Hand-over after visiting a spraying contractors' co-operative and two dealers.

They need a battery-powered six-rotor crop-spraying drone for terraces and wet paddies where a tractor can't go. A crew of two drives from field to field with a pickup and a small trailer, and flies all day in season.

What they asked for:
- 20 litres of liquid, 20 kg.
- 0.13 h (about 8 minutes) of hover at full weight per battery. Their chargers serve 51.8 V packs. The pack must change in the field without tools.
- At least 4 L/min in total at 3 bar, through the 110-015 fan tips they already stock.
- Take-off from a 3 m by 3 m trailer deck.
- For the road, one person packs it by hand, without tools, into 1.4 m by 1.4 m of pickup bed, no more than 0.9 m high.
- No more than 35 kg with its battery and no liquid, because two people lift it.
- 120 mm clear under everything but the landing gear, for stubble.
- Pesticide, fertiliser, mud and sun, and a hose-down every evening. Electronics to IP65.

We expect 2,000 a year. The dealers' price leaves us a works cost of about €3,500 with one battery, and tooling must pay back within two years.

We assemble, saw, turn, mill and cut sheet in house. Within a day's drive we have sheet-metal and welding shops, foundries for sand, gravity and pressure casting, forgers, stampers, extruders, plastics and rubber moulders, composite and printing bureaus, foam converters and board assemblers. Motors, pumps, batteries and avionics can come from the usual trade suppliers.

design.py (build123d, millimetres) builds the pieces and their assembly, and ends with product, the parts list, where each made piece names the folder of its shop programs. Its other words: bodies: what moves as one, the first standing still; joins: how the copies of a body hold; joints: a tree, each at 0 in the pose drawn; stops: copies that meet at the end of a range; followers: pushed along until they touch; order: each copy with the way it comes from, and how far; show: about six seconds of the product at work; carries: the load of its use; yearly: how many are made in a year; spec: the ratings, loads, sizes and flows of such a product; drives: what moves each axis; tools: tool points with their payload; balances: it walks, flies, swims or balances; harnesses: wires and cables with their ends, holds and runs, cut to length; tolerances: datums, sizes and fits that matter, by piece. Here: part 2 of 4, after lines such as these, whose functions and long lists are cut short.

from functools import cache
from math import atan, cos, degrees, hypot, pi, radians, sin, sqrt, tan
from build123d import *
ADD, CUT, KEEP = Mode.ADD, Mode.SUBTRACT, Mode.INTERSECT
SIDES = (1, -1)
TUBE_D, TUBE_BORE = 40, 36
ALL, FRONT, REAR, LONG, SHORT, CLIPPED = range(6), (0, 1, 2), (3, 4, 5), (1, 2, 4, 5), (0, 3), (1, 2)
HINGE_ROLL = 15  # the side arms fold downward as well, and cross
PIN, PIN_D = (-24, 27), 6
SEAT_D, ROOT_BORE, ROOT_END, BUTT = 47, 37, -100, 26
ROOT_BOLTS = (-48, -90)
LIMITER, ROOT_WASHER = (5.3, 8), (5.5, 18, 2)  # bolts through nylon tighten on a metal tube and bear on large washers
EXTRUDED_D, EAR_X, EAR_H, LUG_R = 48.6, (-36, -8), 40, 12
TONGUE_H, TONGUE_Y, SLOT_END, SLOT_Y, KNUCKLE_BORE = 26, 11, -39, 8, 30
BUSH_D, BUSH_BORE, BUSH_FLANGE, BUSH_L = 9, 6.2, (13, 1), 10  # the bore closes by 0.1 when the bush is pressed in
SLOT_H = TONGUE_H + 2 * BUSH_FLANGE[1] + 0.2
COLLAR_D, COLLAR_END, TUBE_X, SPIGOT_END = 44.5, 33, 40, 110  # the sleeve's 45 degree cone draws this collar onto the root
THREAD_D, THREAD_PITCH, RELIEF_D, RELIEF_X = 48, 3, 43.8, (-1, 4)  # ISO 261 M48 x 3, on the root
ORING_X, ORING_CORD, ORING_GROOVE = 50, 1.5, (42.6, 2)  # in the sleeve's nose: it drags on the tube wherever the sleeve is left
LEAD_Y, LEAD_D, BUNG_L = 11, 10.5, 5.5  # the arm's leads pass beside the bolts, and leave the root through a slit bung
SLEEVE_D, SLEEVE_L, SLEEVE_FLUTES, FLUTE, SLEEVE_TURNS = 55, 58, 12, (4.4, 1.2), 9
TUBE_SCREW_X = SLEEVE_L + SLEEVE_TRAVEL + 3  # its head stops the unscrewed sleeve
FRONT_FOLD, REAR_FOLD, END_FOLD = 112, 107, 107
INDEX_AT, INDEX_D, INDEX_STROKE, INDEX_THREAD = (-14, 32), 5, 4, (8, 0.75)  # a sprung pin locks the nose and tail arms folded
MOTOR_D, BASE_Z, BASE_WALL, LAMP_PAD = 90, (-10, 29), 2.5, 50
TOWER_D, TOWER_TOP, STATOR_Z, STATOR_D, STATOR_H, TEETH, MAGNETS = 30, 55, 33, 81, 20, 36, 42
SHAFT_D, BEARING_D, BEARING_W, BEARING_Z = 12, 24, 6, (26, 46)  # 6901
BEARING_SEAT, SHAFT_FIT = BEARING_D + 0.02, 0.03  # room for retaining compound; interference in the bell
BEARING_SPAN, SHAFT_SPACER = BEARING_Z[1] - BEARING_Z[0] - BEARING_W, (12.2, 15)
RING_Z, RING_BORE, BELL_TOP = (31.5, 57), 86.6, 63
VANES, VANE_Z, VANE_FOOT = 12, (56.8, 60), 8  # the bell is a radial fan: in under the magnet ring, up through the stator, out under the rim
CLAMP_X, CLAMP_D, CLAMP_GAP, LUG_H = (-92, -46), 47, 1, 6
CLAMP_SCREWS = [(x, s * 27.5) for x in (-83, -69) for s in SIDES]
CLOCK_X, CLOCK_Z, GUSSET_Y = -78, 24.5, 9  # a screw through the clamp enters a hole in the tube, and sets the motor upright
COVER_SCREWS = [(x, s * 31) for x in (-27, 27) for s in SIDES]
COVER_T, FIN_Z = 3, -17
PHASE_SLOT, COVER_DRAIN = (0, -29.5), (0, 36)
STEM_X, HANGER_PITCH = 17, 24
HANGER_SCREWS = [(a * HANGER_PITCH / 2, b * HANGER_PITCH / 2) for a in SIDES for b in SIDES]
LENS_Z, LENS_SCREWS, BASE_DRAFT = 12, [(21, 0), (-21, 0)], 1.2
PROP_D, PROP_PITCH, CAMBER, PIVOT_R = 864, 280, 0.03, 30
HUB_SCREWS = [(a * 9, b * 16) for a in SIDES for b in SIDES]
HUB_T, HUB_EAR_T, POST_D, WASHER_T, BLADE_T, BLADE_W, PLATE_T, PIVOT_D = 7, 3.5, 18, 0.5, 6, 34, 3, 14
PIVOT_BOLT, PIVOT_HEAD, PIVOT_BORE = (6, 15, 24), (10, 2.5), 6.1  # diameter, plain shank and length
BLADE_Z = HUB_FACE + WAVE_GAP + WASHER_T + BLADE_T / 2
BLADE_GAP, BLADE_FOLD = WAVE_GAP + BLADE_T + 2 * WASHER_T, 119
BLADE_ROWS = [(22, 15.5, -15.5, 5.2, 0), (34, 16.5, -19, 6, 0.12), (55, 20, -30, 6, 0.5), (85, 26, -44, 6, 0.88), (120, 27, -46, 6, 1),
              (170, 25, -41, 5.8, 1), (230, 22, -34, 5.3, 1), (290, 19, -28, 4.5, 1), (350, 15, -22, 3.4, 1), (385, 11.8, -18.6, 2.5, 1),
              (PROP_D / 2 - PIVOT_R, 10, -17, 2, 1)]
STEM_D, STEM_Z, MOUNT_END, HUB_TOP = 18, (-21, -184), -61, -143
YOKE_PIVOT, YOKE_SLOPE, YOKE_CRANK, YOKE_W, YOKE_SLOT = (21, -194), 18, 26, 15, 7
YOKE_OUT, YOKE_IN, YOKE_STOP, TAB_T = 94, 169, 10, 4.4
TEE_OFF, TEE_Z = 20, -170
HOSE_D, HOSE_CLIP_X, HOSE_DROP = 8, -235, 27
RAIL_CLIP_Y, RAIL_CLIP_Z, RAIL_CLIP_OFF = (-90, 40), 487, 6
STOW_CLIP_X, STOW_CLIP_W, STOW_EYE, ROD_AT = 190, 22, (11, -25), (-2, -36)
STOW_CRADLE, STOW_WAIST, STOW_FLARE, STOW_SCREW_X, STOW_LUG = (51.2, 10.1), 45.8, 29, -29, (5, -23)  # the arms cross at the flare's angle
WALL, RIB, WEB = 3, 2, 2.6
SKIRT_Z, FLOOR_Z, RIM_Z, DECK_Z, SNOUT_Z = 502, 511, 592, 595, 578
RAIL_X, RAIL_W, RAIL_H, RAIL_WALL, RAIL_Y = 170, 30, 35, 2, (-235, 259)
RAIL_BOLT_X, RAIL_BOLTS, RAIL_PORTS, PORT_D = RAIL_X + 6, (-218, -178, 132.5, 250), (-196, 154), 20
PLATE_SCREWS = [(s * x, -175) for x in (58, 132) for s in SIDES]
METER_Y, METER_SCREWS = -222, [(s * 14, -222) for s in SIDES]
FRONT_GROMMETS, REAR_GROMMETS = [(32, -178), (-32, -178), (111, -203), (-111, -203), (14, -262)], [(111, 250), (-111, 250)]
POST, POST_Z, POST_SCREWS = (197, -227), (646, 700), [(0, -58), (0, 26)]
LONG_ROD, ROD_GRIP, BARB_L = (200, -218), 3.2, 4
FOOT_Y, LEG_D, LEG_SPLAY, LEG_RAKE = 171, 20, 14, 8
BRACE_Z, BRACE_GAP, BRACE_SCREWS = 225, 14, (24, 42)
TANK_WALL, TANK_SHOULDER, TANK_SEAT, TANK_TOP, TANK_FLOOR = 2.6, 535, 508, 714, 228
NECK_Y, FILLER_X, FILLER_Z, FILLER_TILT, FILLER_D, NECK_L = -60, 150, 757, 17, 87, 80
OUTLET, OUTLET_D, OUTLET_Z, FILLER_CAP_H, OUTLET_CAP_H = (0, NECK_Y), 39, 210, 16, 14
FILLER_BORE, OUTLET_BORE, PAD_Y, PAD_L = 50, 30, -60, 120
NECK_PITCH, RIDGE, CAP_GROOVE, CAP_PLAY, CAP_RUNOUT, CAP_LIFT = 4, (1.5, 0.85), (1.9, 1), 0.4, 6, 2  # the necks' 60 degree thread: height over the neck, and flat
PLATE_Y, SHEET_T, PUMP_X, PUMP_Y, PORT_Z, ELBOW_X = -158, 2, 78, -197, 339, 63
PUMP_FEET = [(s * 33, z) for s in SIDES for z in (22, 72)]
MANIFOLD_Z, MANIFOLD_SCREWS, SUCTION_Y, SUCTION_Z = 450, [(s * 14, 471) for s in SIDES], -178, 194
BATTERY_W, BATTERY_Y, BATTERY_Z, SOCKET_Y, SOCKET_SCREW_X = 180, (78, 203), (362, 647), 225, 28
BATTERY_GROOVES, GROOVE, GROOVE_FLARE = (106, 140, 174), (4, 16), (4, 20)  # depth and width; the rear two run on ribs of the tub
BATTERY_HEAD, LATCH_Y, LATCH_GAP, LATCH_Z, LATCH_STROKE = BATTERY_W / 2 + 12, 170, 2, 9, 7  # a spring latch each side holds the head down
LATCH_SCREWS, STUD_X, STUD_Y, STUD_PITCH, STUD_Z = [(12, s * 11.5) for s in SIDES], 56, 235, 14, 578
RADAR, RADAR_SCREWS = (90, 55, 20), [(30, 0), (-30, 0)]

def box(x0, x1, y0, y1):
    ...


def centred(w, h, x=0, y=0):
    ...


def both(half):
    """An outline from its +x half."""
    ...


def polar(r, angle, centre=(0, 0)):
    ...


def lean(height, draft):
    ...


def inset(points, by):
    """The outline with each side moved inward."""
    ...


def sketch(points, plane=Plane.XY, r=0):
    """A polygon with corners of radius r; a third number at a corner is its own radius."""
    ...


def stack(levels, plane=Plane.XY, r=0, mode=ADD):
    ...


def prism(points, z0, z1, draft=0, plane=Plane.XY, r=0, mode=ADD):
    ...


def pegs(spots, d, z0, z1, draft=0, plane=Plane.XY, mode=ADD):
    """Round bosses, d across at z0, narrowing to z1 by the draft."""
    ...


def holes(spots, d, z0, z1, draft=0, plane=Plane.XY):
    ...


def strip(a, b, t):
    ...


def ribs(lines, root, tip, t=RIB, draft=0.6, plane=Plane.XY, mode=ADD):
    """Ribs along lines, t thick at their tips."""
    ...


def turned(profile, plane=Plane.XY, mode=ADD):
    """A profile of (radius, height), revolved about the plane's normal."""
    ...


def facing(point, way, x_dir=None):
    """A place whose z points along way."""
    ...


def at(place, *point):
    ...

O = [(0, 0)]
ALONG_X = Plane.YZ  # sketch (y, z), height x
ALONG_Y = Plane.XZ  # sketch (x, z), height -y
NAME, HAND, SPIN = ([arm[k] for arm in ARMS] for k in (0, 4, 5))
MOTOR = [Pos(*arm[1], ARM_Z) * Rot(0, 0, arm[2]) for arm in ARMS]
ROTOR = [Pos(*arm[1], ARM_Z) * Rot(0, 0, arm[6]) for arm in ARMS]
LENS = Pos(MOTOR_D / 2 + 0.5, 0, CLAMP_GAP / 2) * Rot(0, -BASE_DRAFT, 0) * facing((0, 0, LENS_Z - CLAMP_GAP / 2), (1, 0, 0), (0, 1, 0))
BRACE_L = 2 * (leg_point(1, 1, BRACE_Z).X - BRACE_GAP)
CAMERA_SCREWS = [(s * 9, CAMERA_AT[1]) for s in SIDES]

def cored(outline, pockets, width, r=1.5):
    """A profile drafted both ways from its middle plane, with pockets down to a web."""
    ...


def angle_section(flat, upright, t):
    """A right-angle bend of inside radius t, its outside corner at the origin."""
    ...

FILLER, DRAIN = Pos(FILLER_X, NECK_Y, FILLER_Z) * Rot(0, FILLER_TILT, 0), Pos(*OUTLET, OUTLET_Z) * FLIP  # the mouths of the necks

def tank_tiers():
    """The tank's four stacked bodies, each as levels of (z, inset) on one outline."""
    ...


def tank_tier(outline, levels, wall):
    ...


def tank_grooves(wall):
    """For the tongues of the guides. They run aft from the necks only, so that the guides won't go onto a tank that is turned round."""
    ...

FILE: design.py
def thread_turns(d, form, start, turns):
    """A right-hand thread round a neck, in half turns from the height start."""
    (height, flat), r = form, d / 2
    foot = flat / 2 + lean(height + 0.3, 30)
    with BuildPart() as half:
        sweep(sketch([(r - 0.3, -foot), (r + height, -flat / 2), (r + height, flat / 2), (r - 0.3, foot)], ALONG_Y), Edge.make_helix(NECK_PITCH, NECK_PITCH / 2, r), is_frenet=True)
    return [Pos(0, 0, start + k * NECK_PITCH / 2) * Rot(0, 0, 180 * k) * half.part for k in range(round(2 * turns))]


def neck_threads():
    start = CAP_LIFT - CAP_RUNOUT - 2 * NECK_PITCH - CAP_PLAY / 2
    for mouth, d in ((FILLER, FILLER_D), (DRAIN, OUTLET_D)):
        for ridge in thread_turns(d, RIDGE, start, 1.5):
            add(mouth * ridge)


def tank_body(wall):
    with BuildPart() as body:
        for k, (outline, levels) in enumerate(tank_tiers()):
            add(tank_tier(outline, levels, wall))
            if k:
                fillet(body.edges(Select.NEW), 2 + wall)
        for mouth, d in ((FILLER, FILLER_D), (DRAIN, OUTLET_D)):
            turned([(0, -NECK_L), (d / 2 - wall, -NECK_L), (d / 2 - wall, -wall, 1.4), (0, -wall)], Plane(mouth))
            fillet(body.edges(Select.NEW), 1 + wall)
        turned([(0, 200), (72 + wall, 200), (64 + wall, 480 + wall, 30 + wall), (0, 480 + wall)], Plane((0, -162, 0), x_dir=(0, -1, 0), z_dir=(0, 0, 1)), CUT)  # channel for the suction hose
        fillet(body.edges(Select.NEW), 4 - wall)
        add(tank_grooves(wall), mode=CUT)
        fillet(body.edges(Select.NEW), 4.6 - wall)
        if not wall:
            neck_threads()
    return body.part


def make_tank():
    with BuildPart() as tank:
        add(tank_body(0))
        add(tank_body(TANK_WALL), mode=CUT)
        holes(O, FILLER_BORE, -5, 0, plane=Plane(FILLER))
        holes(O, OUTLET_BORE, -5, 0, plane=Plane(DRAIN))
    return tank.part


def cap_blank(neck, depth, flutes, hole):
    """A fluted cap; its inner floor lies on z = 0 and it opens toward -z."""
    r = neck / 2 + CAP_PLAY
    with BuildPart() as cap:
        turned([(hole / 2, 3), (r + 4.5, 3, 2), (r + 4.8, -depth), (r + lean(depth, 0.6), -depth), (r, 0), (hole / 2, 0)])
        holes([polar(r + 5.8, (k + 0.5) * 360 / flutes) for k in range(flutes)], 5, -depth, 3, -1.5)
    return cap.part


def screw_cap(neck, *sizes):
    with BuildPart() as cap:
        add(cap_blank(neck, *sizes))
        for groove in thread_turns(neck, CAP_GROOVE, -CAP_RUNOUT - 3 * NECK_PITCH, 3):
            add(groove, mode=CUT)
    return cap.part


FILLER_CAP, OUTLET_CAP = (FILLER_D, FILLER_CAP_H, 14, 8), (OUTLET_D, OUTLET_CAP_H, 12, 16)  # neck, depth, flutes, hole


def make_filler_cap():
    return screw_cap(*FILLER_CAP)


def make_outlet_cap():
    return screw_cap(*OUTLET_CAP)


PLATE_H, PLATE_FLANGE = 178, 31
PLATE_OUTLINE = [(139, 0), (139, 28), (152, 38), (152, 52), (124, 104), (121, 168), (111, PLATE_H)]  # half width, depth under the tub
PLATE_HOLES = [(s * PUMP_X + x, SKIRT_Z - PORT_Z - z) for s in SIDES for x, z in PUMP_FEET] + [(x, SKIRT_Z - z) for x, z in MANIFOLD_SCREWS]
FLANGE_HOLES = [((x, PLATE_Y - y), d) for spots, d in ((PLATE_SCREWS, 4.5), (FRONT_GROMMETS[:2], 16)) for x, y in spots]


def make_pump_plate():
    """The flange lies on z = 0 and reaches toward +y; the plate stands along z."""
    with BuildPart() as plate:
        prism(angle_section(PLATE_FLANGE, PLATE_H, SHEET_T), -160, 160, plane=ALONG_X)
        prism(both(PLATE_OUTLINE), 1, -PLATE_FLANGE, plane=ALONG_Y, mode=KEEP)
        holes(PLATE_HOLES, 4.5, 0, -SHEET_T, plane=ALONG_Y)
        for spot, d in FLANGE_HOLES:
            holes([spot], d, 0, SHEET_T)
    return plate.part


# ================================================================ folding joint
ROOT_NOSE = [(THREAD_D / 2, EAR_X[1]), (THREAD_D / 2, BUTT - 2), (THREAD_D / 2 - 2, BUTT)]


def hinge_root(roll):
    """The sleeve screws onto its nose; the bolt holes stand upright when the pin is rolled."""
    r, raw = SEAT_D / 2, EXTRUDED_D / 2
    with BuildPart() as root:
        prism(box(10, PIN[1] + LUG_R, -EAR_H / 2, EAR_H / 2), *EAR_X, plane=ALONG_X, r=2)
        turned([(0, ROOT_END), (r - 0.5, ROOT_END), (r, ROOT_END + 0.5), (r, EAR_X[0]), (raw, EAR_X[0]), (raw, EAR_X[1]), *ROOT_NOSE, (0, BUTT)], ALONG_X)
        turned(box(RELIEF_D / 2, 30, *RELIEF_X), ALONG_X, CUT)
        holes(O, ROOT_BORE, ROOT_END, BUTT, plane=ALONG_X)
        prism(box(SLOT_END - 4, BUTT + 12, -SLOT_H / 2, SLOT_H / 2), -SLOT_Y, -50, plane=ALONG_Y, r=6.5, mode=CUT)
        holes([PIN], PIN_D + 0.03, -30, 30)
        holes([(x, 0) for x in ROOT_BOLTS], LIMITER[1] + 0.1, -30, 30, plane=Plane(Rot(roll, 0, 0)))
    return root.part


def make_side_hinge_root():
    return hinge_root(HINGE_ROLL)


def make_mirrored_hinge_root():
    with BuildPart() as root:
        mirror(make_side_hinge_root(), Plane.XY)
    return root.part


def make_end_hinge_root():
    with BuildPart() as root:
        add(hinge_root(0))
        holes([INDEX_AT], INDEX_THREAD[0], 0, EAR_H / 2)
    return root.part


KNUCKLE_PROFILE = [(42, -17), (COLLAR_D / 2, -1), (COLLAR_D / 2, COLLAR_END), (TUBE_D / 2, COLLAR_END + (COLLAR_D - TUBE_D) / 2), (TUBE_D / 2, TUBE_X),
                   (TUBE_BORE / 2 - 0.08, TUBE_X), (TUBE_BORE / 2 - 0.08, SPIGOT_END - 1), (TUBE_BORE / 2 - 1.08, SPIGOT_END)]
INDEX_HOLE = at(Pos(*PIN) * Rot(0, 0, -END_FOLD), INDEX_AT[0] - PIN[0], INDEX_AT[1] - PIN[1], 0)[:2]
TONGUE = [(BUTT, TONGUE_Y), (PIN[0] - LUG_R, TONGUE_Y, 15), (PIN[0] - LUG_R, PIN[1] + LUG_R, LUG_R), (-1, PIN[1] + LUG_R), (BUTT, PIN[1] + LUG_R)]


def make_arm_knuckle():
    with BuildPart() as knuckle:
        prism(TONGUE, -TONGUE_H / 2, TONGUE_H / 2)
        pegs(O, EXTRUDED_D, BUTT, SPIGOT_END, plane=ALONG_X)
        turned([(0, -40), (42, -40), *KNUCKLE_PROFILE, (0, SPIGOT_END)], ALONG_X, KEEP)
        holes(O, KNUCKLE_BORE, -40, SPIGOT_END, plane=ALONG_X)
        holes([PIN], BUSH_D, -20, 20)
        holes([INDEX_HOLE], INDEX_D + 0.1, TONGUE_H / 2, TONGUE_H / 2 - INDEX_STROKE - 0.3)
        holes([(TUBE_SCREW_X, 0)], 3, -20, 20)
    return knuckle.part


SLEEVE_BORE, SLEEVE_MINOR, SLEEVE_RELIEF = TUBE_D + 0.4, 44.8, (THREAD_D + 0.4, 26.5, 32)
SLEEVE_CONE = [(d / 2, COLLAR_END + (COLLAR_D - d) / 2) for d in (SLEEVE_MINOR, SLEEVE_BORE)]
SLEEVE_TAPER, SLEEVE_NOSE_D, SLEEVE_HEEL = 40, 49, (51, 5)


def flute_section():
    """The extruded outline of the sleeve: round lands between flat-bottomed flutes."""
    r, (w, deep) = SLEEVE_D / 2, FLUTE
    with BuildSketch(ALONG_X) as section:
        Circle(r)
        with PolarLocations(r - deep + 2, SLEEVE_FLUTES):
            RectangleRounded(4, w, 0.6, mode=CUT)
    return section.sketch


def make_lock_sleeve():
    """A union nut: it screws onto the root, and its cone presses the knuckle's butt face against the root's."""
    r, (relief, start, end), (groove, width) = SLEEVE_D / 2 + 0.1, SLEEVE_RELIEF, ORING_GROOVE
    with BuildPart() as sleeve:
        extrude(flute_section(), SLEEVE_L)
        turned([(0, 0), (SLEEVE_HEEL[0] / 2, 0), (r, SLEEVE_HEEL[1]), (r, SLEEVE_TAPER), (SLEEVE_NOSE_D / 2, SLEEVE_L), (0, SLEEVE_L)], ALONG_X, KEEP)
        turned([(0, 0), (THREAD_D / 2, 0), (THREAD_D / 2, start), (relief / 2, start), (relief / 2, end), (SLEEVE_MINOR / 2, end), *SLEEVE_CONE,
                (SLEEVE_BORE / 2, SLEEVE_L), (0, SLEEVE_L)], ALONG_X, CUT)
        holes(O, groove, ORING_X - width / 2, ORING_X + width / 2, plane=ALONG_X)
    return sleeve.part


def make_hinge_bush():
    r = BUSH_BORE / 2
    with BuildPart() as bush:
        turned([(r, BUSH_FLANGE[1]), (BUSH_FLANGE[0] / 2, BUSH_FLANGE[1]), (BUSH_FLANGE[0] / 2, 0), (BUSH_D / 2 + 0.04, 0), (BUSH_D / 2 + 0.04, 0.6 - BUSH_L),
                (BUSH_D / 2 - 0.4, -BUSH_L), (r, -BUSH_L)])
    return bush.part


STOW_POCKETS = [[(1, 23.5), (11, 21), (19, 15), (23, 24), (31, 32.5), (45, 39), (43, 42.6)],
                [(17.5, -28), (16, -18), (23, -7.5), (33, -15), (47, -18.4), (61, -17), (61, -22.6), (33, -40.5), (7.5, -34), (7.5, -31.5), (13, -31.5)],
                box(-6.5, 4.5, -33, -23.5), [(-9.5, -21.5), (-9.5, -31), (-22.5, -21.5), (-22.5, -7), (-18, -15)], box(-33.5, -25.5, -19, -4.8)]


def make_stowage_clip():
    """z along the tube; the jaws point to +x, and the folded rear arm springs them apart by 2 mm."""
    r, w, (top, under) = TUBE_D / 2, STOW_CLIP_W / 2, STOW_LUG
    outline = [(-23, top), (-17, 20.5, 20), (44.5, 45.5), (53.5, 32), (64, -8.5), (64.5, -24), (33, -44),
               (5, ROD_AT[1]), (-8, ROD_AT[1]), (-25, under), (-35.5, under), (-37, -14), (-37, -6), (-35, top)]
    with BuildPart() as clip:
        cored(outline, [], STOW_CLIP_W)
        for s in SIDES:
            holes(O, TUBE_D, 0, s * w, -0.6)
            holes([STOW_CRADLE], STOW_WAIST, 0, s * w, -STOW_FLARE)
            holes([STOW_EYE], HOSE_D, 0, s * w, -0.6)
            prism(box(-50, 2 - r, -0.8, 0.8), 0, s * w, -0.6, mode=CUT)
        for pocket in STOW_POCKETS:
            prism(pocket, -w, w - 4.5, 0.6, r=1.1, mode=CUT)
        holes([(STOW_SCREW_X, 0)], 4.5, -top - 1, 1 - under, plane=ALONG_Y)
        holes([(ROD_AT[0], 0)], 6, 5, 1 - ROD_AT[1], plane=ALONG_Y)
    return clip.part


# ================================================================ motor and propeller
def motor_outline(z0, z1, draft, less=0, mode=ADD):
    """The round of the motor with the flat pad for its lamp."""
    r = MOTOR_D / 2 + 0.5 - less
    pegs(O, 2 * r - 0.2, z0, z1, draft, mode=mode)
    prism(box(20, r, less - LAMP_PAD / 2, LAMP_PAD / 2 - less), z0, z1, draft, r=1.5, mode=mode)


def clamp_half(x1):
    """Half of the clamp round the tube, with its lugs, above the split."""
    z = CLAMP_GAP / 2
    with BuildPart() as half:
        pegs(O, CLAMP_D, CLAMP_X[0] - 2, x1 + 2, plane=ALONG_X)
        prism(box(CLAMP_X[0], x1, -40, 40), z, 30, 2, mode=KEEP)
        prism(box(CLAMP_X[0] + 2, CLAMP_X[0] + 30, -32.5, 32.5), z, z + LUG_H, 1.8, r=5)
    return half.part


def tube_seat():
    with BuildPart() as seat:
        pegs(O, TUBE_D, CLAMP_X[0] - 9, CLAMP_X[1] + 2, plane=ALONG_X)
        prism(box(CLAMP_X[0] - 12, CLAMP_X[1] + 0.8, -30, 30), 0, 30, 2, mode=KEEP)
    return seat.part


WIRE_NOTCH = both([(14, BASE_Z[0] - 1), (13, 8), (7, 14)])


def motor_housing():
    low, top = BASE_Z
    with BuildPart() as base:
        for z in BASE_Z:
            motor_outline(CLAMP_GAP / 2, z, BASE_DRAFT)
        add(clamp_half(-34))
        pegs([(CLOCK_X, 0)], 8, TUBE_D / 2, CLOCK_Z, 3)
        for y in (GUSSET_Y, -GUSSET_Y):
            stack([(TUBE_D / 2, box(CLOCK_X, -42, y - 1.4, y + 1.4)), (top - 0.5, box(-48, -42.5, y - 1, y + 1))])
        add(tube_seat(), mode=CUT)
        with BuildPart(mode=CUT):
            motor_outline(low, top - WALL, 1.6, BASE_WALL)
            pegs(COVER_SCREWS, 6.4, low, top, -1.6, mode=CUT)
            ribs([((x, y), (1.08 * x, 1.08 * y)) for x, y in COVER_SCREWS], top, low, 6, 1.6, mode=CUT)
        prism(WIRE_NOTCH, -48, -36, plane=ALONG_X, mode=CUT)
        turned([(0, top), (18.3, top), (18, STATOR_Z), (TOWER_D / 2 - 0.02, STATOR_Z), (TOWER_D / 2 - 0.02, TOWER_TOP - 0.5), (TOWER_D / 2 - 0.52, TOWER_TOP), (0, TOWER_TOP)])
        holes(O, BEARING_SEAT, top - WALL, BEARING_Z[1] + BEARING_W)
        holes(O, 20, top, TOWER_TOP)
        prism(centred(17, 11, *PHASE_SLOT), top - WALL, top, 3, r=4, mode=CUT)
    return base.part


def make_motor_base():
    low = BASE_Z[0]
    with BuildPart() as base:
        add(motor_housing())
        holes(COVER_SCREWS, 3, low, low + 7)
        holes(COVER_SCREWS, 2.5, low, low + 9)
        holes(CLAMP_SCREWS, 4.5, 0, 9)
        holes([(CLOCK_X, 0)], 3, 0, CLOCK_Z)
        holes(LENS_SCREWS, 2.5, 1, -6, plane=Plane(LENS))
        holes(O, 8, 1, -6, plane=Plane(LENS))
    return base.part


def make_clamp_cap():
    with BuildPart() as cap:
        add(clamp_half(CLAMP_X[1] - 1))
        holes(O, TUBE_D, CLAMP_X[0] - 2, 0, plane=ALONG_X)
        holes(CLAMP_SCREWS, 4, 0, 9)
    return cap.part


def make_motor_cover():
    """The controller's heat sink, with four bosses for a nozzle hanger."""
    top, under = BASE_Z[0], BASE_Z[0] - COVER_T
    bosses = [(STEM_X + x, y) for x, y in HANGER_SCREWS]
    with BuildPart() as cover:
        motor_outline(top, under, 1.8)
        ribs([((-sqrt(41 ** 2 - y * y), y), (-3, y)) for y in range(-24, 25, 6)], under, FIN_Z, t=1.6, draft=4)
        pegs(bosses, 8, under, FIN_Z, 4)
        holes(bosses, 3, top, FIN_Z)
        holes(COVER_SCREWS + [COVER_DRAIN], 3.4, top, under)
    return cover.part


BELL_HUB_Z, HUB_PILOT = BEARING_Z[1] + BEARING_W, 14
SHAFT_HEAD = (HUB_PILOT - 0.04, 3)


def bell_blank(stock=0):
    """A disc with fan vanes under it, whose feet carry the magnet ring; stock is what the casting carries on its turned faces."""
    r, spigot, seat, (edge, roof) = MOTOR_D / 2, RING_BORE / 2 - 0.02 + stock, RING_Z[1] - stock, VANE_Z
    with BuildPart() as bell:
        for k in range(VANES):
            spoke = Plane(Rot(0, 0, (k + 0.5) * 360 / VANES))
            prism([(22, -1.1), (40.6, -1.1), (40.6, -VANE_FOOT / 2), (r + 1, -VANE_FOOT / 2), (r + 1, VANE_FOOT / 2), (40.6, VANE_FOOT / 2), (40.6, 1.1), (22, 1.1)], roof, 53, 3, spoke)
        turned([(22, roof), (24, edge + 1), (28, edge), (40.7, edge), (41.2, 53.6), (spigot, 53.6), (spigot + stock / 3, seat), (r - 0.15, seat), (r, roof)], mode=KEEP)
        turned([(0, BELL_HUB_Z - stock), (7.6, BELL_HUB_Z - stock), (7.9, 57), (23, 57), (25, roof), (r, roof), (r - 0.1, 61.4), (r - 1, 62), (26, 62.4),
                (24 - 3.3 * stock, BELL_TOP + stock), (0, BELL_TOP + stock)])
    return bell.part


def make_motor_bell():
    with BuildPart() as bell:
        add(bell_blank())
        holes(O, SHAFT_D, BELL_HUB_Z, BELL_TOP)
        holes(HUB_SCREWS, 4, 56, BELL_TOP)
    return bell.part


SHAFT_END = BEARING_Z[0] + 0.7  # short of the lower ring's face, so that the screw clamps the narrowest stack
SHAFT_PROFILE = [(SHAFT_D / 2 - 0.5, SHAFT_END), (SHAFT_D / 2, SHAFT_END + 0.5), (SHAFT_D / 2, BELL_HUB_Z), ((SHAFT_D + SHAFT_FIT) / 2, BELL_HUB_Z + 0.5),
                 ((SHAFT_D + SHAFT_FIT) / 2, BELL_TOP), (SHAFT_HEAD[0] / 2, BELL_TOP), (SHAFT_HEAD[0] / 2, BELL_TOP + SHAFT_HEAD[1])]


def make_motor_shaft():
    """Its head centres the propeller hub."""
    with BuildPart() as shaft:
        turned([(0, SHAFT_END), *SHAFT_PROFILE, (0, BELL_TOP + SHAFT_HEAD[1])])
        holes(O, 5, SHAFT_END, SHAFT_END + 11)
        holes(O, 4.2, SHAFT_END, SHAFT_END + 14)
    return shaft.part


def make_bearing_spacer():
    with BuildPart() as spacer:
        turned(box(10.5, BEARING_D / 2 - 0.05, 0, BEARING_SPAN))
    return spacer.part


def make_shaft_spacer():
    """The shaft screw clamps the inner rings through it, so that the balls stay free."""
    with BuildPart() as spacer:
        turned(box(*(d / 2 for d in SHAFT_SPACER), 0, BEARING_SPAN))
    return spacer.part


def make_lamp_lens():
    """It is bedded in silicone on the motor's pad."""
    with BuildPart() as lens:
        prism(centred(48, 19), 0, 2, r=8)
        prism(centred(36.4, 18.4), 2, 8, 5, r=6)
        fillet(lens.faces().sort_by(Axis.Z)[-1].edges(), 2.5)
        prism(centred(33.4, 15.4), 0, 6.2, 5, r=4.5, mode=CUT)
        holes(LENS_SCREWS, 2.9, 0, 2)
    return lens.part


LAMP_BOARD = (28, 11, 1)


def make_lamp_board():
    with BuildPart() as board:
        prism(centred(*LAMP_BOARD[:2]), 0, LAMP_BOARD[2])
    return board.part


PIVOTS = [(s * PIVOT_R, 0) for s in SIDES]


def hub_blank():
    with BuildPart() as hub:
        prism(centred(28, 42), 0, HUB_EAR_T, 1.8, r=5)
        prism(centred(2 * PIVOT_R + 22, 22), 0, HUB_T, 3, r=10)
        pegs(O, POST_D, HUB_T, HUB_T + BLADE_GAP - 0.2, 2)
        holes(PIVOTS, PIVOT_HEAD[0] + 1, 0, PIVOT_HEAD[1], 5)
    return hub.part


def make_propeller_hub():
    with BuildPart() as hub:
        add(hub_blank())
        holes(O, HUB_PILOT + 1, 0, 1, 45)
        holes(O, HUB_PILOT, 0, HUB_T + BLADE_GAP)
        holes(HUB_SCREWS, 4.5, 0, HUB_T)
        holes(PIVOTS, PIVOT_BORE, 0, HUB_T)
    return hub.part


def make_hub_plate():
    with BuildPart() as plate:
        with BuildSketch():
            SlotCenterToCenter(2 * PIVOT_R, 20)
        extrude(amount=PLATE_T)
        holes(PIVOTS, PIVOT_BORE, 0, PLATE_T)
    return plate.part


def make_pivot_bush():
    with BuildPart() as bush:
        turned(box(PIVOT_BORE / 2, PIVOT_D / 2 - 0.1, 0, BLADE_GAP))
    return bush.part


def aerofoil(x, lead, trail, thick, twist):
    """A cambered section with a blunt trailing edge, sheared to the propeller's pitch."""
    slope, edge = twist * PROP_PITCH / (2 * pi * (x + PIVOT_R)), 0.45
    points = []
    for k in range(-8, 9):
        c = (1 - cos(k * pi / 8)) / 2 if abs(k) < 5 else abs(k) / 8
        full = 2.6 * sqrt(c) * (1 - c) * (thick - edge)
        y = lead + (trail - lead) * c
        mean_line = y * slope + 4 * twist * CAMBER * (lead - trail) * (c * (1 - c) - 1 / 5)
        points.append((y, mean_line + (0.6 * full + edge * sqrt(c) if k > 0 else -0.4 * full - edge * sqrt(c))))
    with BuildSketch(ALONG_X.offset(x)) as section:
        with BuildLine():
            add(Edge.make_spline([Vector(p) for p in points], parameters=list(range(len(points)))))
            Line(points[-1], points[0])
        make_face()
    return section.sketch


@cache
def make_blade_ccw():
    """About its pivot, along +x; the leading edge is +y. A pair lifts about 85 N at 2800 rpm and 175 N at 4000."""
    with BuildPart() as blade:
        loft([aerofoil(*row) for row in BLADE_ROWS])
        grip = box(-BLADE_W / 2, 26, -BLADE_W / 2, BLADE_W / 2)
        rounded = lambda by: [(*p, BLADE_W / 2 - 2 if p[0] < 0 else 2) for p in inset(grip, by)]
        stack([(-BLADE_T / 2, rounded(0.15)), (0, rounded(0)), (BLADE_T / 2, rounded(0.15))])
        holes(O, PIVOT_D, -BLADE_T, BLADE_T)
    return blade.part


def make_blade_cw():
    with BuildPart() as blade:
        mirror(make_blade_ccw(), Plane.XZ)
    return blade.part


# ================================================================ nozzle hangers
def make_hanger_mount():
    with BuildPart() as mount:
        prism(centred(HANGER_PITCH + 10, HANGER_PITCH + 10), FIN_Z, STEM_Z[0], 2, r=5)
        pegs(O, 24, STEM_Z[0], MOUNT_END, 0.6)
        ribs([((-16, 0), (16, 0)), ((0, -16), (0, 16))], STEM_Z[0], STEM_Z[0] - 8, t=2.4, draft=1)
        holes(O, STEM_D + 0.1, STEM_Z[0], MOUNT_END, -0.5)
        holes(O, 10, FIN_Z, STEM_Z[0], 1)
        holes(HANGER_SCREWS, 3.4, STEM_Z[0], FIN_Z, -0.6)
    return mount.part


def make_yoke_hub_a():
    """A socket for the stem, with a tongue for each yoke arm, whose end stops the arm from drooping; the outer one is cranked toward +y."""
    (x, z), floor = YOKE_PIVOT, STEM_Z[1] - 3
    sloping = [at(Pos(x, z) * Rot(0, 0, -YOKE_SLOPE), *p, 0)[:2] for p in box(-20, YOKE_STOP, -9, 20)]
    with BuildPart() as hub:
        pegs(O, 24, floor, HUB_TOP, 1)
        pegs(O, 24, floor, z - 6, 2)
        for angle in (YOKE_CRANK, 180):
            side = Plane(Rot(0, 0, angle) * ALONG_Y.location)
            with BuildPart():
                prism(box(9, x + YOKE_STOP + 1, 0.1 - YOKE_SLOT / 2, YOKE_SLOT / 2 - 0.1), floor, z - 13, 1.5, Plane(Rot(0, 0, angle)))
                prism(sloping, -5, 5, plane=side, r=1, mode=KEEP)
            holes([(x, z)], 3.4, -5, 5, plane=side)
        holes(O, STEM_D + 0.1, STEM_Z[1], HUB_TOP, -0.75)
        holes(O, 18, z - 6, floor, 3)
        holes(O, 5, floor, STEM_Z[1], 3)  # drain
    return hub.part


def make_yoke_hub_b():
    with BuildPart() as hub:
        mirror(make_yoke_hub_a(), Plane.XZ)
    return hub.part


YOKE_TOP = 7


def yoke_side(length):
    """Side view of a yoke arm about its pivot, the upper edge first; the tab at its tip lies level when the arm slopes."""
    tab = lambda x, z: at(Pos(length, 0) * Rot(0, 0, YOKE_SLOPE), x, z, 0)[:2]
    top = [(-5, YOKE_TOP), (length - 24, YOKE_TOP), tab(-10, TAB_T / 2), tab(10, TAB_T / 2)]
    elbow = [(length / 2 + 2, -6.2), (length / 2 - 4, -12), (length / 2 - 12, -12), (length / 2 - 18, -7)] if length == YOKE_IN else []
    return top, [tab(8.4, -TAB_T / 2), tab(-12, -TAB_T / 2), *elbow, (14, -8), (8, -10), (-2, -10), (-4.6, -6)]


def yoke_channel(length):
    with BuildPart() as channel:
        prism(box(-9, length - 15.5, -YOKE_SLOT / 2, YOKE_SLOT / 2), -4, YOKE_TOP + 1, -0.6)
        prism(box(-9, YOKE_STOP, 0.08 - YOKE_SLOT / 2, YOKE_SLOT / 2 - 0.08), -12, -4, -0.57)
        if length == YOKE_IN:
            prism(box(length / 2 - 13, length / 2 - 3, -3, 3), -4, -9, 3)
    return channel.part


def yoke_arm(length):
    top, under = yoke_side(length)
    with BuildPart() as arm:
        prism(top + under, -12, 12, plane=ALONG_Y)
        flanks = [(-8, YOKE_W / 2), (length - 20, YOKE_W / 2), (length - 8, 9), (length + 5, 9), (length + 12, 3)]
        prism(flanks + [(x, -y) for x, y in flanks[::-1]], YOKE_TOP, -13, 0.6, mode=KEEP)
        add(yoke_channel(length), mode=CUT)
        holes(O, 3.4, -12, 12, plane=ALONG_Y)
        holes(O, 10.2, -4, 4, plane=Plane(Pos(length, 0, 0) * Rot(0, -YOKE_SLOPE, 0)))
    return arm.part


def make_outer_yoke_arm():
    return yoke_arm(YOKE_OUT)


def make_inner_yoke_arm():
    return yoke_arm(YOKE_IN)


# ================================================================ bought parts
def lathed(profile):
    with BuildPart() as part:
        turned(profile)
    return part.part


def ring(bore, d, z0, z1):
    return lathed(box(bore / 2, d / 2, z0, z1))


HEADS = {"ISO4762": {3: (5.5, 3, 2.5), 4: (7, 4, 3), 5: (8.5, 5, 4)},  # head diameter, height, key
         "ISO7380": {2.5: (4.7, 1.3, 1.5), 3: (5.7, 1.65, 2), 4: (7.6, 2.2, 2.5), 5: (9.5, 2.75, 3), 8: (14, 4.4, 5)}, "TAPPING": {2.9: (5.5, 2.4, 2)}}
NUTS = {3: (5.5, 2.4, 4), 4: (7, 3.2, 5), 5: (8, 4.7, 6.2), 6: (10, 5.2, 7)}  # across flats, hexagon's height, whole height

@cache
def standard(name):
    """A screw, lock nut or insert by its catalogue name."""
    kind, size = name.split()
    d, length = (*map(float, size.lstrip("M").split("x")), 0)[:2]
    r = d / 2
    with BuildPart() as part:
        if kind == "INSERT":
            turned(box(r, r + 0.5, -length, 0))
        elif kind == "ISO10511":
            flats, hexagon, height = NUTS[d]
            prism([polar(flats / sqrt(3), 60 * k) for k in range(6)], 0, hexagon)
            pegs(O, 0.94 * flats, hexagon, height, 15)
            holes(O, d, 0, height)
        else:
            head, height, key = HEADS[kind][d]
            crown = [(head / 2, height, 0.1 * d)] if kind == "ISO4762" else [(head / 2, 0.25 * height), (0.3 * head, height)]
            tip = [(0.3, -length), (r, 0.8 * d - length)] if kind == "TAPPING" else [(0.38 * d, -length), (r, 0.12 * d - length)]
            turned([(0, -length), *tip, (r, 0), (head / 2, 0), *crown, (0, height)])
            prism([polar(key / sqrt(3), 60 * k) for k in range(6)], height, 0.4 * height, mode=CUT)
    return part.part


def on_washer(name, d):
    """A standard M5 screw or nut in one with a washer beneath it."""
    with BuildPart() as part:
        turned(box(2.4 if "x" in name else 2.5, d / 2, 0, 1))
        with Locations((0, 0, 1)):
            add(standard(name))
    return part.part


def washer_bolt(length, washer):
    return on_washer(f"ISO4762 M5x{length}", washer)


def make_pivot_bolt():
    (d, _, length), (head, height) = PIVOT_BOLT, PIVOT_HEAD
    with BuildPart() as bolt:
        turned([(0, -length), (d / 2 - 0.6, -length), (d / 2, 0.6 - length), (d / 2, 0), (head / 2, 0), (head / 2, height, 0.4), (0, height)])
        prism([polar(3 / sqrt(3), 60 * k) for k in range(6)], height, 0.3, mode=CUT)
    return bolt.part


def make_flange_nut():
    return on_washer("ISO10511 M5", 11.8)


def make_hinge_pin():
    with BuildPart() as pin:
        turned([(0, -EAR_H - 9.5), (2, -EAR_H - 9.5), (2.5, -EAR_H - 9), (2.5, -EAR_H), (PIN_D / 2 - 0.01, -EAR_H), (PIN_D / 2 - 0.01, 0), (5, 0), (5, 4.5, 0.6), (0, 4.5)])
        prism([polar(3 / sqrt(3), 60 * k) for k in range(6)], 4.5, 2, mode=CUT)
    return pin.part


def make_index_body():
    with BuildPart() as body:
        prism([polar(10 / sqrt(3), 60 * k) for k in range(6)], 0, 6)
        pegs(O, INDEX_THREAD[0], -5, 0)
        holes(O, INDEX_D + 0.04, -5, 6)
    return body.part


def make_index_pin():
    """Drawn back: it rides on the knuckle's tongue until the arm is folded."""
    r, tip, knob = INDEX_D / 2 - 0.02, (TONGUE_H - EAR_H) / 2, 6 + INDEX_STROKE
    return lathed([(0, tip), (r - 0.4, tip), (r, tip + 0.4), (r, knob), (5, knob), (5, knob + 4), (7.5, knob + 5.5), (7.5, knob + 8, 1), (0, knob + 8)])


def arm_tube(length, hand=0, aerial=False):
    """Roll-wrapped carbon, delivered cut and drilled."""
    level = Plane(Rot(hand * HINGE_ROLL, 0, 0))
    with BuildPart() as tube:
        turned(box(TUBE_BORE / 2, TUBE_D / 2, TUBE_X, length + CLAMP_X[1]), ALONG_X)
        holes([(TUBE_SCREW_X, 0)], 3.2, 0, TUBE_D)
        holes([(length + CLOCK_X, 0)], 3.1, 0, TUBE_D, plane=level)
        if aerial:
            holes([(STOW_CLIP_X, -hand * ROD_AT[0])], 6, 0, -TUBE_D, plane=level)
    return tube.part


def make_lead_bung():
    """Slit to its hole: it is clipped round the threaded leads, then pushed into the root's inner end at z = 0."""
    r = ROOT_BORE / 2 + 0.2
    with BuildPart() as bung:
        turned([(0, -1.5), (r + 2, -1.5), (r + 2, 0), (r, 0), (r, BUNG_L - 1), (r - 0.8, BUNG_L), (0, BUNG_L)])
        holes([(LEAD_Y, 0)], LEAD_D, -1.5, BUNG_L)
    return bung.part


def port_grommet(cable):
    """Slit; it lines the port through tub and rail, grips the cable at the top and flares for its bend."""
    r, length = PORT_D / 2 + 0.25, FLOOR_Z - SKIRT_Z + RAIL_WALL + 1
    return lathed([(cable / 2, 0), (r, 0), (r, 0.8 - length), (r - 0.6, -length), (r - 1.8, -length), (cable / 2, -4)])


def make_drain_valve():
    return lathed([(1, 0.6), (3.5, 0.6), (3.5, 0), (2, 0), (2, -WALL), (2.5, -WALL), (1, -WALL - 4), (0, -WALL - 4), (0, -WALL - 3), (1, -WALL)])


def make_brace():
    with BuildPart() as tube:
        turned(box(LEG_D / 2 - 1.5, LEG_D / 2, -BRACE_L / 2, BRACE_L / 2), ALONG_X)
        holes(both([(BRACE_L / 2 + BRACE_GAP - x, 0) for x in BRACE_SCREWS]), 3.4, -LEG_D, LEG_D)
    return tube.part


def make_o_ring():
    with BuildPart() as seal:
        Torus((TUBE_D + ORING_CORD) / 2, ORING_CORD / 2)
    return seal.part


def make_stator_core():
    r = STATOR_D / 2
    with BuildPart() as core:
        with BuildSketch():
            Circle(r)
            Circle(r - 1.5, mode=CUT)
            with PolarLocations(r, TEETH, 180 / TEETH):
                Rectangle(6, 1.6, mode=CUT)
            with PolarLocations(r - 6.5, TEETH):
                Rectangle(11.4, 2.4)
            Circle(29)
            with PolarLocations(22, 6):
                Circle(3.5, mode=CUT)
            Circle(TOWER_D / 2, mode=CUT)
        extrude(amount=STATOR_H)
    return core.part


def make_stator_winding():
    with BuildPart() as coil:
        prism(box(-2.4, 2.4, -2.4, STATOR_H + 2.4), 29.6, 38.4, plane=ALONG_X, r=2)
        prism(box(-1.2, 1.2, 0, STATOR_H), 29, 39, plane=ALONG_X, mode=CUT)
    with BuildPart() as coils:
        turned(box(28, 31, -2.2, -0.4))
        with PolarLocations(0, TEETH):
            add(coil.part)
    return coils.part


def make_magnet_ring():
    with BuildPart() as rotor:
        turned(box(RING_BORE / 2, MOTOR_D / 2, *RING_Z))
        with Locations((0, 0, STATOR_Z + STATOR_H / 2)), PolarLocations(STATOR_D / 2 + 1.75, MAGNETS):
            Box(2.5, 5, STATOR_H)
    return rotor.part


def make_motor_controller():
    """A potted board with six transistors beneath it, its capacitors and its processor."""
    with BuildPart() as unit:
        prism(box(-26, 30, -24, 24), 0, 1.5, r=5)
        with Locations((2, 0, 3)), GridLocations(16, 22, 3, 2):
            Box(10, 12, 3)
        prism(box(-26, 30, -24, 24), 4.5, 6.1, r=5)
        pegs([(x, s * 17) for x in (-19, 23) for s in SIDES], 10, 6.1, 26)
        prism(box(-26, -14, -9, 9), 6.1, 15, r=1)
        prism(centred(10, 10, 4, 0), 6.1, 7.6)
        prism(box(20, 26, -8, 8), 6.1, 9)
    return unit.part


NOZZLE_STUD, NOZZLE_SEAL = 12, (1.5, 1.2)  # the seal on the stud's end, free and squeezed
FITTING_DEPTH = NOZZLE_STUD + NOZZLE_SEAL[1] - TAB_T


def make_nozzle_body():
    """Hangs under z = 0 by its stud; the anti-drip valve points to +x."""
    valve = ALONG_X.shift_origin((0, 0, -28))
    with BuildPart() as body:
        turned([(0, NOZZLE_STUD), (5, NOZZLE_STUD), (5, 0), (8, 0), (8, -14), (6.5, -15), (6.5, -19), (8.5, -20), (8.5, -37), (6.5, -39), (6.5, -48), (8, -48), (8, -60), (0, -60)])
        turned([(0, 0), (8, 0), (8, 13), (12.5, 13), (12.5, 27), (8, 28), (7.5, 39, 2), (0, 39)], valve)
        for angle in (0, 60, 120):
            prism(strip(polar(17, angle + 30), polar(-17, angle + 30), 5), 14, 26, plane=valve, r=1.5)
        holes(O, 5, NOZZLE_STUD, -60)
    return body.part


def make_nozzle_cap():
    with BuildPart() as cap:
        turned([(8, -48), (12, -48, 1), (12, -64, 2), (8.5, -65), (8, -74, 2), (3, -74), (3, -77), (0.8, -77), (0.8, -72), (2.5, -70), (2.5, -60), (8, -60)])
        ribs([(polar(11, a), polar(14, a)) for a in range(0, 360, 45)], -50, -62, t=3)
    return cap.part


def push_fitting(ports, d=HOSE_D):
    """A push-in fitting: each port is (way, length) or (way, length, hose)."""
    with BuildPart() as fitting:
        Box(d + 3, d + 3, d + 3)
        fillet(fitting.edges(), 2)
        for way, length, hose in [(*port, d)[:3] for port in ports]:
            r = hose / 2
            turned([(0, 0), (r + 1, 0), (r + 1, length - 11), (r + 3, length - 10), (r + 3, length - 3), (r + 1, length - 3), (r + 1, length - 1.5), (r + 2.6, length - 1.5),
                    (r + 2.6, length), (0, length)], Plane((0, 0, 0), z_dir=way))
        Box(d - 2, d - 2, d - 2, mode=CUT)
        for way, length, hose in [(*port, d)[:3] for port in ports]:
            holes(O, hose - 3, 0, length, plane=Plane((0, 0, 0), z_dir=way))
    return fitting.part


def make_nozzle_fitting():
    with BuildPart() as fitting:
        prism([polar(14 / sqrt(3), 60 * k + 30) for k in range(6)], 0, 7)
        turned([(0, 7), (6.5, 7), (6.5, 11), (5, 11), (5, 12), (6.5, 12), (6.5, 13), (0, 13)])
        holes(O, 10, 0, FITTING_DEPTH)
        holes(O, 5, 0, 13)
    return fitting.part


def make_pump_elbow():
    with BuildPart() as elbow:
        add(push_fitting([((-1, 0, 0), 20), ((0, 0, 1), 22)]))
        holes(O, HOSE_D, -20, -10, plane=ALONG_X)
    return elbow.part


def make_meter_branch():
    """A Y that plugs onto an outlet of the flow meter; both hoses leave toward +x, and the bleed tee plugs into its back."""
    with BuildPart() as branch:
        prism(box(-7, 8, -15, 15), -7, 7, r=5)
        pegs(O, 13, 0, 15)
        pegs([(s * 8, 0) for s in SIDES], 13.6, 0, 22, plane=ALONG_X)
        pegs(O, 13, -15, 0, plane=ALONG_X)
        prism(box(-3, 3, -11, 11), -3, 3, mode=CUT)
        holes(O, 5, -15, 0, plane=ALONG_X)
        holes(O, HOSE_D, -15, -7, plane=ALONG_X)
        holes([(s * 8, 0) for s in SIDES], 5, 0, 22, plane=ALONG_X)
        holes(O, 5, 0, 15)
        holes(O, HOSE_D, 7, 15)
    return branch.part


def make_bleed_tee():
    """A check valve in each stem keeps the two pumps' channels apart."""
    with BuildPart() as tee:
        add(push_fitting([((0, 0, -1), 21), ((1, 0, 0), 18), ((-1, 0, 0), 18)]))
        pegs(O, HOSE_D, 7 - METER_OUT_X, METER_OUT_X - 7, plane=ALONG_X)
        holes(O, 5.4, -METER_OUT_X, METER_OUT_X, plane=ALONG_X)
        Box(6, 6, 9, mode=CUT)
    return tee.part


def make_outlet_elbow():
    """It shuts when its thumb latch lets the hose go."""
    rise = OUTLET_Z - 5 - SUCTION_Z
    with BuildPart() as elbow:
        add(push_fitting([((0, -1, 0), 26)], 12))
        prism(box(-5, 5, -23, -16), -11.5, -7, r=1.5)
        turned([(0, 5), (11, 5), (11, rise), (8, rise), (8, rise + 11), (0, rise + 11)])
        holes(O, 9, 0, rise + 11)
        pegs(O, 3, -6, 26, plane=ALONG_Y)  # stem of the poppet
    return elbow.part


def make_strainer():
    with BuildPart() as strainer:
        turned([(8, 0), (13, 0), (13, 4), (11, 4), (10, 45), (0, 45), (0, 43.5), (8, 43.5)])
        for angle in (0, 45, 90, 135):
            prism(strip(polar(14, angle), polar(-14, angle), 1.6), 12, 40, mode=CUT)
    return strainer.part


def make_bleed_valve():
    """It vents the pumps' pressure side when its cap is slackened."""
    with BuildPart() as valve:
        turned([(0, -32), (8, -32), (8, -20), (9, -20), (9, -6), (7.4, -5), (7.4, 15), (11.5, 15), (11.5, 19), (9, 19), (9, 28), (5, 28), (5, 29.5), (6.6, 29.5), (6.6, 31), (0, 31)])
        holes(O, 5, -32, 31)
    return valve.part


def saddle_clip(d, eye, apart, width):
    """A band round a tube with an eye beside it; z along the tube."""
    with BuildPart() as clip:
        pegs(O, d + 3.6, -width / 2, width / 2)
        pegs([(apart, 0)], eye + 3.6, -width / 2, width / 2)
        prism(box(0, apart, -2.5, 2.5), -width / 2, width / 2)
        holes(O, d, -width, width)
        holes([(apart, 0)], eye, -width, width)
        prism(box(-d, 0, -0.5, 0.5), -width, width, mode=CUT)
    return clip.part


def make_rail_clip():
    with BuildPart() as clip:
        pegs(O, HOSE_D + 3, -4, 4)
        prism(box(RAIL_CLIP_OFF - 1.6, RAIL_CLIP_OFF, -9, 9), -9, 9)
        holes(O, HOSE_D, -4, 4)
    return clip.part


PUMP_BACK, DAMPER_L = 29, 8


def make_pump():
    """About its shaft, from the level of its ports; the foot faces +y."""
    with BuildPart() as pump:
        turned([(0, 28), (23, 28), (23, 76), (24, 76), (24, 81, 1.5), (0, 81)])
        prism(centred(50, 48), -11, 30, r=7)
        prism(box(-16, 16, -20, 12), -31, -11, r=3)  # pressure switch
        prism(both([(15, -9), (15, 26), (9, 33)]), 20, 29, plane=ALONG_Y, r=2)
        for s in SIDES:
            prism(strip((s * 11, -6), (s * 3, 22), 3.4), 29, 31, plane=ALONG_Y)
        pegs([(0, 22)], 9.6, 29, 31, plane=ALONG_Y)
        pegs([(s * 25, 8) for s in SIDES], 6, 26, 81)  # tie rods
        prism(box(-39, 39, 14, 80), 3 - PUMP_BACK, -PUMP_BACK, plane=ALONG_Y, r=5)
        prism(box(-14, 14, 14, PUMP_BACK - 1), 20, 74)
        pegs(O, 15, -34, 34, plane=ALONG_X)
        pegs(O, HOSE_D, 10 - ELBOW_X, ELBOW_X - 10, plane=ALONG_X)
        holes(O, 5, -ELBOW_X, ELBOW_X, plane=ALONG_X)
        turned([(0, 8), (3.03, 8), (3.03, 13), (12, 13), (12, 25), (3.03, 25), (3.03, 36), (14.5, 36), (14.5, 70), (3.03, 70), (3.03, 77), (1.5, 77), (1.5, 81), (0, 81)], mode=CUT)
        holes(PUMP_FEET, 4.5, -20, -PUMP_BACK, plane=ALONG_Y)
    return pump.part


def make_pump_rotor():
    with BuildPart() as rotor:
        pegs(O, 6, 8.05, 76.95)
        pegs(O, 28, 38, 68)
        pegs([(1.5, 0)], 19, 16, 22)  # eccentric with its bearing
    return rotor.part


def damper(d, length, thread, stud):
    """A rubber bobbin with a stud below and a tapped hole above."""
    r = thread / 2
    return lathed([(0, -stud), (r, -stud), (r, 0), (d / 2, 0), (d / 2 - 0.8, length / 2), (d / 2, length), (r, length), (r, 2), (0, 2)])


def make_manifold():
    """In place: one hose comes up from the tank, two go down to the pumps."""
    z, inner = MANIFOLD_Z, [(s * (PUMP_X - ELBOW_X), PUMP_Y) for s in SIDES]
    with BuildPart() as block:
        prism(box(-24, 24, PUMP_Y - 9, PLATE_Y - SHEET_T), z + 12, z + 30, r=3)
        pegs(inner, 14, z, z + 12)
        pegs([(0, SUCTION_Y)], 18, z, z + 12)
        prism(box(-18, 18, PUMP_Y - 3, SUCTION_Y + 5), z + 16, z + 25, mode=CUT)
        holes(inner, 5, z, z + 17)
        holes([(0, SUCTION_Y)], 9, z, z + 17)
        holes(MANIFOLD_SCREWS, 4, SHEET_T - PLATE_Y, 12 - PLATE_Y, plane=ALONG_Y)
    return block.part


METER_H, METER_IN, METER_OUT_X = 32, (62, -16), 36


def make_flow_meter():
    """Two channels, each in at the side and out below; its top lies on z = 0."""
    with BuildPart() as meter:
        prism(centred(104, 26), -METER_H, 0, r=5)
        pegs([(0, METER_IN[1])], 14, -METER_IN[0], METER_IN[0], plane=ALONG_X)
        pegs(both([(METER_OUT_X, 0)]), HOSE_D, -METER_H - 8, -METER_H)
        for s in SIDES:
            holes([(0, METER_IN[1])], 5.4, s * (METER_OUT_X - 4), s * METER_IN[0], plane=ALONG_X)
        holes(both([(METER_OUT_X, 0)]), 5, -METER_H - 8, METER_IN[1])
        holes([(x, 0) for x, _ in METER_SCREWS], 3, 0, -9)
    return meter.part


def make_radar():
    """Its back lies on z = 0 and it looks along +z."""
    w, h, t = RADAR
    with BuildPart() as radar:
        prism(centred(w, h), 0, t, r=5)
        fillet(radar.faces().sort_by(Axis.Z)[-1].edges(), 2)
        pegs([(a * (w / 2 - 8), b * h / 2) for a in SIDES for b in SIDES], 7, 2, 12)
        holes(RADAR_SCREWS, 3, 0, 8)
    return radar.part


def make_camera():
    with BuildPart() as camera:
        prism(centred(26, 20), -22, 0, r=3)
        turned([(0, 0), (7, 0), (7, 17), (5.5, 17), (5.5, 16), (0, 16.8)], ALONG_Y.shift_origin((0, 0, -13)))
        holes([(x, 0) for x, _ in CAMERA_SCREWS], 3, 0, -5.5)
    return camera.part


def module(w, d, h):
    with BuildPart() as case:
        prism(centred(w, d), 0, h, r=3)
        chamfer(case.faces().sort_by(Axis.Z)[-1].edges(), 1)
    return case.part


SOCKET_TOP, BLADE_X = DECK_Z + 16, 10


def make_battery():
    """In place. Its head is latched down on the rear deck, and its blades drop into the socket."""
    (y0, y1), (z0, z1), w, (flare, lead_in) = BATTERY_Y, BATTERY_Z, BATTERY_W / 2, GROOVE_FLARE
    case = both([(w - 10, y0), (w, y0 + 10), (w, y1 - 10.5), (w - 10.5, y1)])
    with BuildPart() as pack:
        stack([(z0, inset(case, flare)), (z0 + 2 * flare, case), (DECK_Z, case)], r=3)
        pegs(both([(w - 16, y0 + 14), (w - 16, y1 - 14)]), 14, z0, z0 - 3, 10)  # feet
        prism(box(-BATTERY_HEAD, BATTERY_HEAD, y0, y1 + 4), DECK_Z, z1 - 22, r=8)
        for s in SIDES:
            for y in BATTERY_GROOVES:
                groove = centred(2 * GROOVE[0], GROOVE[1], s * w, y)
                stack([(z0, inset(groove, -flare)), (z0 + lead_in, groove), (DECK_Z, groove)], mode=CUT)
            prism(centred(12, 12, s * BATTERY_HEAD, LATCH_Y), DECK_Z + LATCH_Z - 4.3, DECK_Z + LATCH_Z + 5, mode=CUT)
        prism(box(-34, 34, y1 - 10, SOCKET_Y + 15), SOCKET_TOP + 0.5, z1 - 22, r=5)
        prism(both([(w, z1 - 23), (w - 4, z1)]), -y1, 24 - y1, plane=ALONG_Y, r=3)
        prism(both([(70, z1 - 23), (60, z1 + 14)]), -y0 - 72, -y0 - 52, plane=ALONG_Y, r=4)  # handle
        prism(both([(54, z1 - 22), (50, z1 + 2)]), -y0 - 72, -y0 - 52, plane=ALONG_Y, r=4, mode=CUT)
        for s in SIDES:
            prism(centred(3, 14, s * BLADE_X, SOCKET_Y), SOCKET_TOP - 14, SOCKET_TOP + 1)
    return pack.part


def make_battery_socket():
    """Its flange is bedded in silicone under the rear deck; its bus bars end in two pairs of M5 terminals under the hatch."""
    top, reach = STUD_Z - DECK_Z, STUD_X + 7
    with BuildPart() as socket:
        prism(centred(40, 20), -25, SOCKET_TOP - DECK_Z, r=2)
        prism(centred(2 * SOCKET_SCREW_X + 10, 26), -WALL - 6, -WALL, r=4)
        prism(box(-reach, reach, -10, 3), top - 6, top, r=2)
        for s in SIDES:
            prism(box(s * (STUD_X - 7), s * reach, -10, STUD_Y + STUD_PITCH - SOCKET_Y), top - 6, top, r=2)
            prism(centred(3, 14, s * BLADE_X, 0), 1, SOCKET_TOP - DECK_Z, mode=CUT)
        holes(both([(SOCKET_SCREW_X, 0)]), 3, -WALL - 6, -WALL)
    return socket.part


def make_latch_body():
    """It stands on z = 0, and its bolt comes out toward -x."""
    with BuildPart() as body:
        prism(box(0, 24, -7, 7), 0, LATCH_Z + 6, r=1.5)
        prism(box(2, 22, -16, 16), 0, 3, r=3)
        prism(centred(8.1, 8.1, 0, LATCH_Z), 0, 9 + LATCH_STROKE, plane=ALONG_X, mode=CUT)
        holes([(0, LATCH_Z)], 5.1, 0, 24, plane=ALONG_X)
        holes(LATCH_SCREWS, 3.4, 0, 3)
    return body.part


def make_latch_bolt():
    """The battery's head pushes it back by its bevel; pulled and turned a quarter, the knob keeps it open."""
    with BuildPart() as bolt:
        prism([(-LATCH_STROKE, LATCH_Z - 4), (9, LATCH_Z - 4), (9, LATCH_Z + 4), (-1.5, LATCH_Z + 4), (-LATCH_STROKE, LATCH_Z - 3.5)], -4, 4, plane=ALONG_Y)
        turned([(0, 9), (2.5, 9), (2.5, 24), (5, 24), (5, 30), (8, 33), (8, 37, 1.5), (0, 37)], ALONG_X.shift_origin((0, 0, LATCH_Z)))
    return bolt.part


def rod_antenna(length, grip):
    """Its barbed foot snaps through a wall as thick as grip."""
    return lathed([(0, grip + BARB_L), (2.4, grip + BARB_L), (3.5, grip), (3, grip), (3, 0), (4.5, 0), (4.5, -22), (4, -23), (2.8, -length, 2), (0, -length)])


def make_satellite_antenna():
    return lathed([(0, -8), (5, -8), (5, 0), (12, 0), (12, 12), (10.5, 14), (10.5, POST_Z[1] - POST_Z[0], 1.5), (0, POST_Z[1] - POST_Z[0])])


def make_grommet():
    return lathed([(4.8, -1.5), (7.2, -1.5), (7.2, 0), (6, 0), (6, WALL), (7.2, WALL), (7.2, WALL + 1.5), (4.8, WALL + 1.5)])


def make_tank_vent():
    return lathed([(1, -2), (4, -2), (4.7, 0), (4, 0), (4, 3), (8, 3), (6, 5), (1, 5.5)])


def make_bleed_cap():
    with BuildPart() as cap:
        add(make_nozzle_cap())
        pegs(O, 5.6, -77, -60)
    return cap.part


def panel_nut(d, flats, height):
    with BuildPart() as nut:
        prism([polar(flats / sqrt(3), 60 * k) for k in range(6)], 0, height)
        holes(O, d, 0, height)
    return nut.part


def pillar(height):
    with BuildPart() as post:
        prism([polar(5.5 / sqrt(3), 60 * k) for k in range(6)], 0, height)
        pegs(O, 3, -6, 0)
        holes(O, 3, height - 7, height)
    return post.part


BOLTS = {"Root bolt": (70, 10), "Rail bolt": (55, 15), "Deck bolt": (20, 10)}  # length, and the captive washer's diameter
# A screw that has neither a lock nut nor thread lock is ordered with a nylon locking patch.
FASTENERS = {name: kind for kind, names in {
    "ISO4762 M4x35": ["Clip screw"], "ISO4762 M4x12": ["Clamp screw"], "ISO4762 M3x35": ["Brace screw"], "ISO4762 M3x20": ["Yoke screw"],
    "ISO4762 M3x16": ["Meter screw"], "ISO4762 M3x14": ["Tee screw"], "ISO4762 M3x12": ["Strap screw"], "ISO4762 M3x10": ["Hanger screw"],
    "ISO7380 M8x20": ["Leg screw with thread lock"], "ISO7380 M4x16": ["Guide screw"],
    "ISO7380 M4x12": ["Hook screw"], "ISO7380 M4x10": ["Hub screw with thread lock", "Manifold screw"], "ISO7380 M4x8": ["Plate screw", "Pump screw"], "ISO7380 M3x5": ["Tube screw"],
    "ISO7380 M3x8": ["Motor cover screw", "Radar screw with nylon patch", "Socket screw", "Latch screw"], "ISO7380 M3x6": ["Clocking screw", "Cover screw", "Tray screw", "Camera screw", "Chin screw"], "ISO7380 M2.5x5": ["Lens screw"],
    "TAPPING 2.9x9.5": ["Board screw"],
    "ISO10511 M6": ["Pivot nut"], "ISO10511 M5": ["Hinge nut", "Rail nut"], "ISO10511 M4": ["Clip nut", "Pump nut"],
    "ISO10511 M3": ["Brace nut", "Yoke nut", "Tee nut", "Strap nut"], "INSERT M3x5": ["Cover insert"], "INSERT M4x6": ["Tub insert"]}.items() for name in names}


# ================================================================ places
def on(place, spots, z=0, turn=Location()):
    return [place * Pos(x, y, z) * turn for x, y in spots]


def on_each(places, spots, z=0, turn=Location()):
    return [p for place in places for p in on(place, spots, z, turn)]


def square_to(way, axis):
    return Vector(way) - Vector(axis) * Vector(way).dot(Vector(axis))


HOME, HALF_TURN, UP, DOWN, FORE, AFT = Location(), Rot(0, 0, 180), (0, 0, 1), (0, 0, -1), (0, -1, 0), (0, 1, 0)
CCW, CW = ([i for i in ALL if SPIN[i] == s] for s in SIDES)
HUB_A, HUB_B = ([i for i in LONG if HAND[i] == s] for s in SIDES)
BLADE = [[ROTOR[i] * Rot(0, 0, a) * Pos(PIVOT_R, 0, BLADE_Z) for a in (0, 180)] for i in ALL]
BLADES = [place for pair in BLADE for place in pair]
STEM = {i: MOTOR[i] * Pos(STEM_X, 0, 0) for i in LONG}
OUTER_YOKE, INNER_YOKE = ([STEM[i] * Rot(0, 0, HAND[i] * angle) * Pos(YOKE_PIVOT[0], 0, YOKE_PIVOT[1]) * Rot(0, YOKE_SLOPE, 0) for i in LONG] for angle in (YOKE_CRANK, 180))
YOKES = [place for pair in zip(OUTER_YOKE, INNER_YOKE) for place in pair]
NOZZLES = [place * Pos(length, 0, 0) * Rot(0, -YOKE_SLOPE, 0) * Pos(0, 0, -TAB_T / 2) for place, length in zip(YOKES, (YOKE_OUT, YOKE_IN) * len(LONG))]
YOKE_PINS = [place * ALONG_Y.location for place in YOKES]
HOSE_TEE = {i: STEM[i] * Pos(0, HAND[i] * TEE_OFF, TEE_Z) for i in LONG}
HOSE_CLIP = {i: MOTOR[i] * facing((HOSE_CLIP_X, 0, 0), (1, 0, 0), (0, -HAND[i] * (i in CLIPPED), -1)) for i in LONG}
RAIL_CLIPS = [facing((s * (RAIL_X - RAIL_W / 2 - RAIL_CLIP_OFF), y, RAIL_CLIP_Z), AFT, (s, 0, 0)) for s in SIDES for y in RAIL_CLIP_Y]
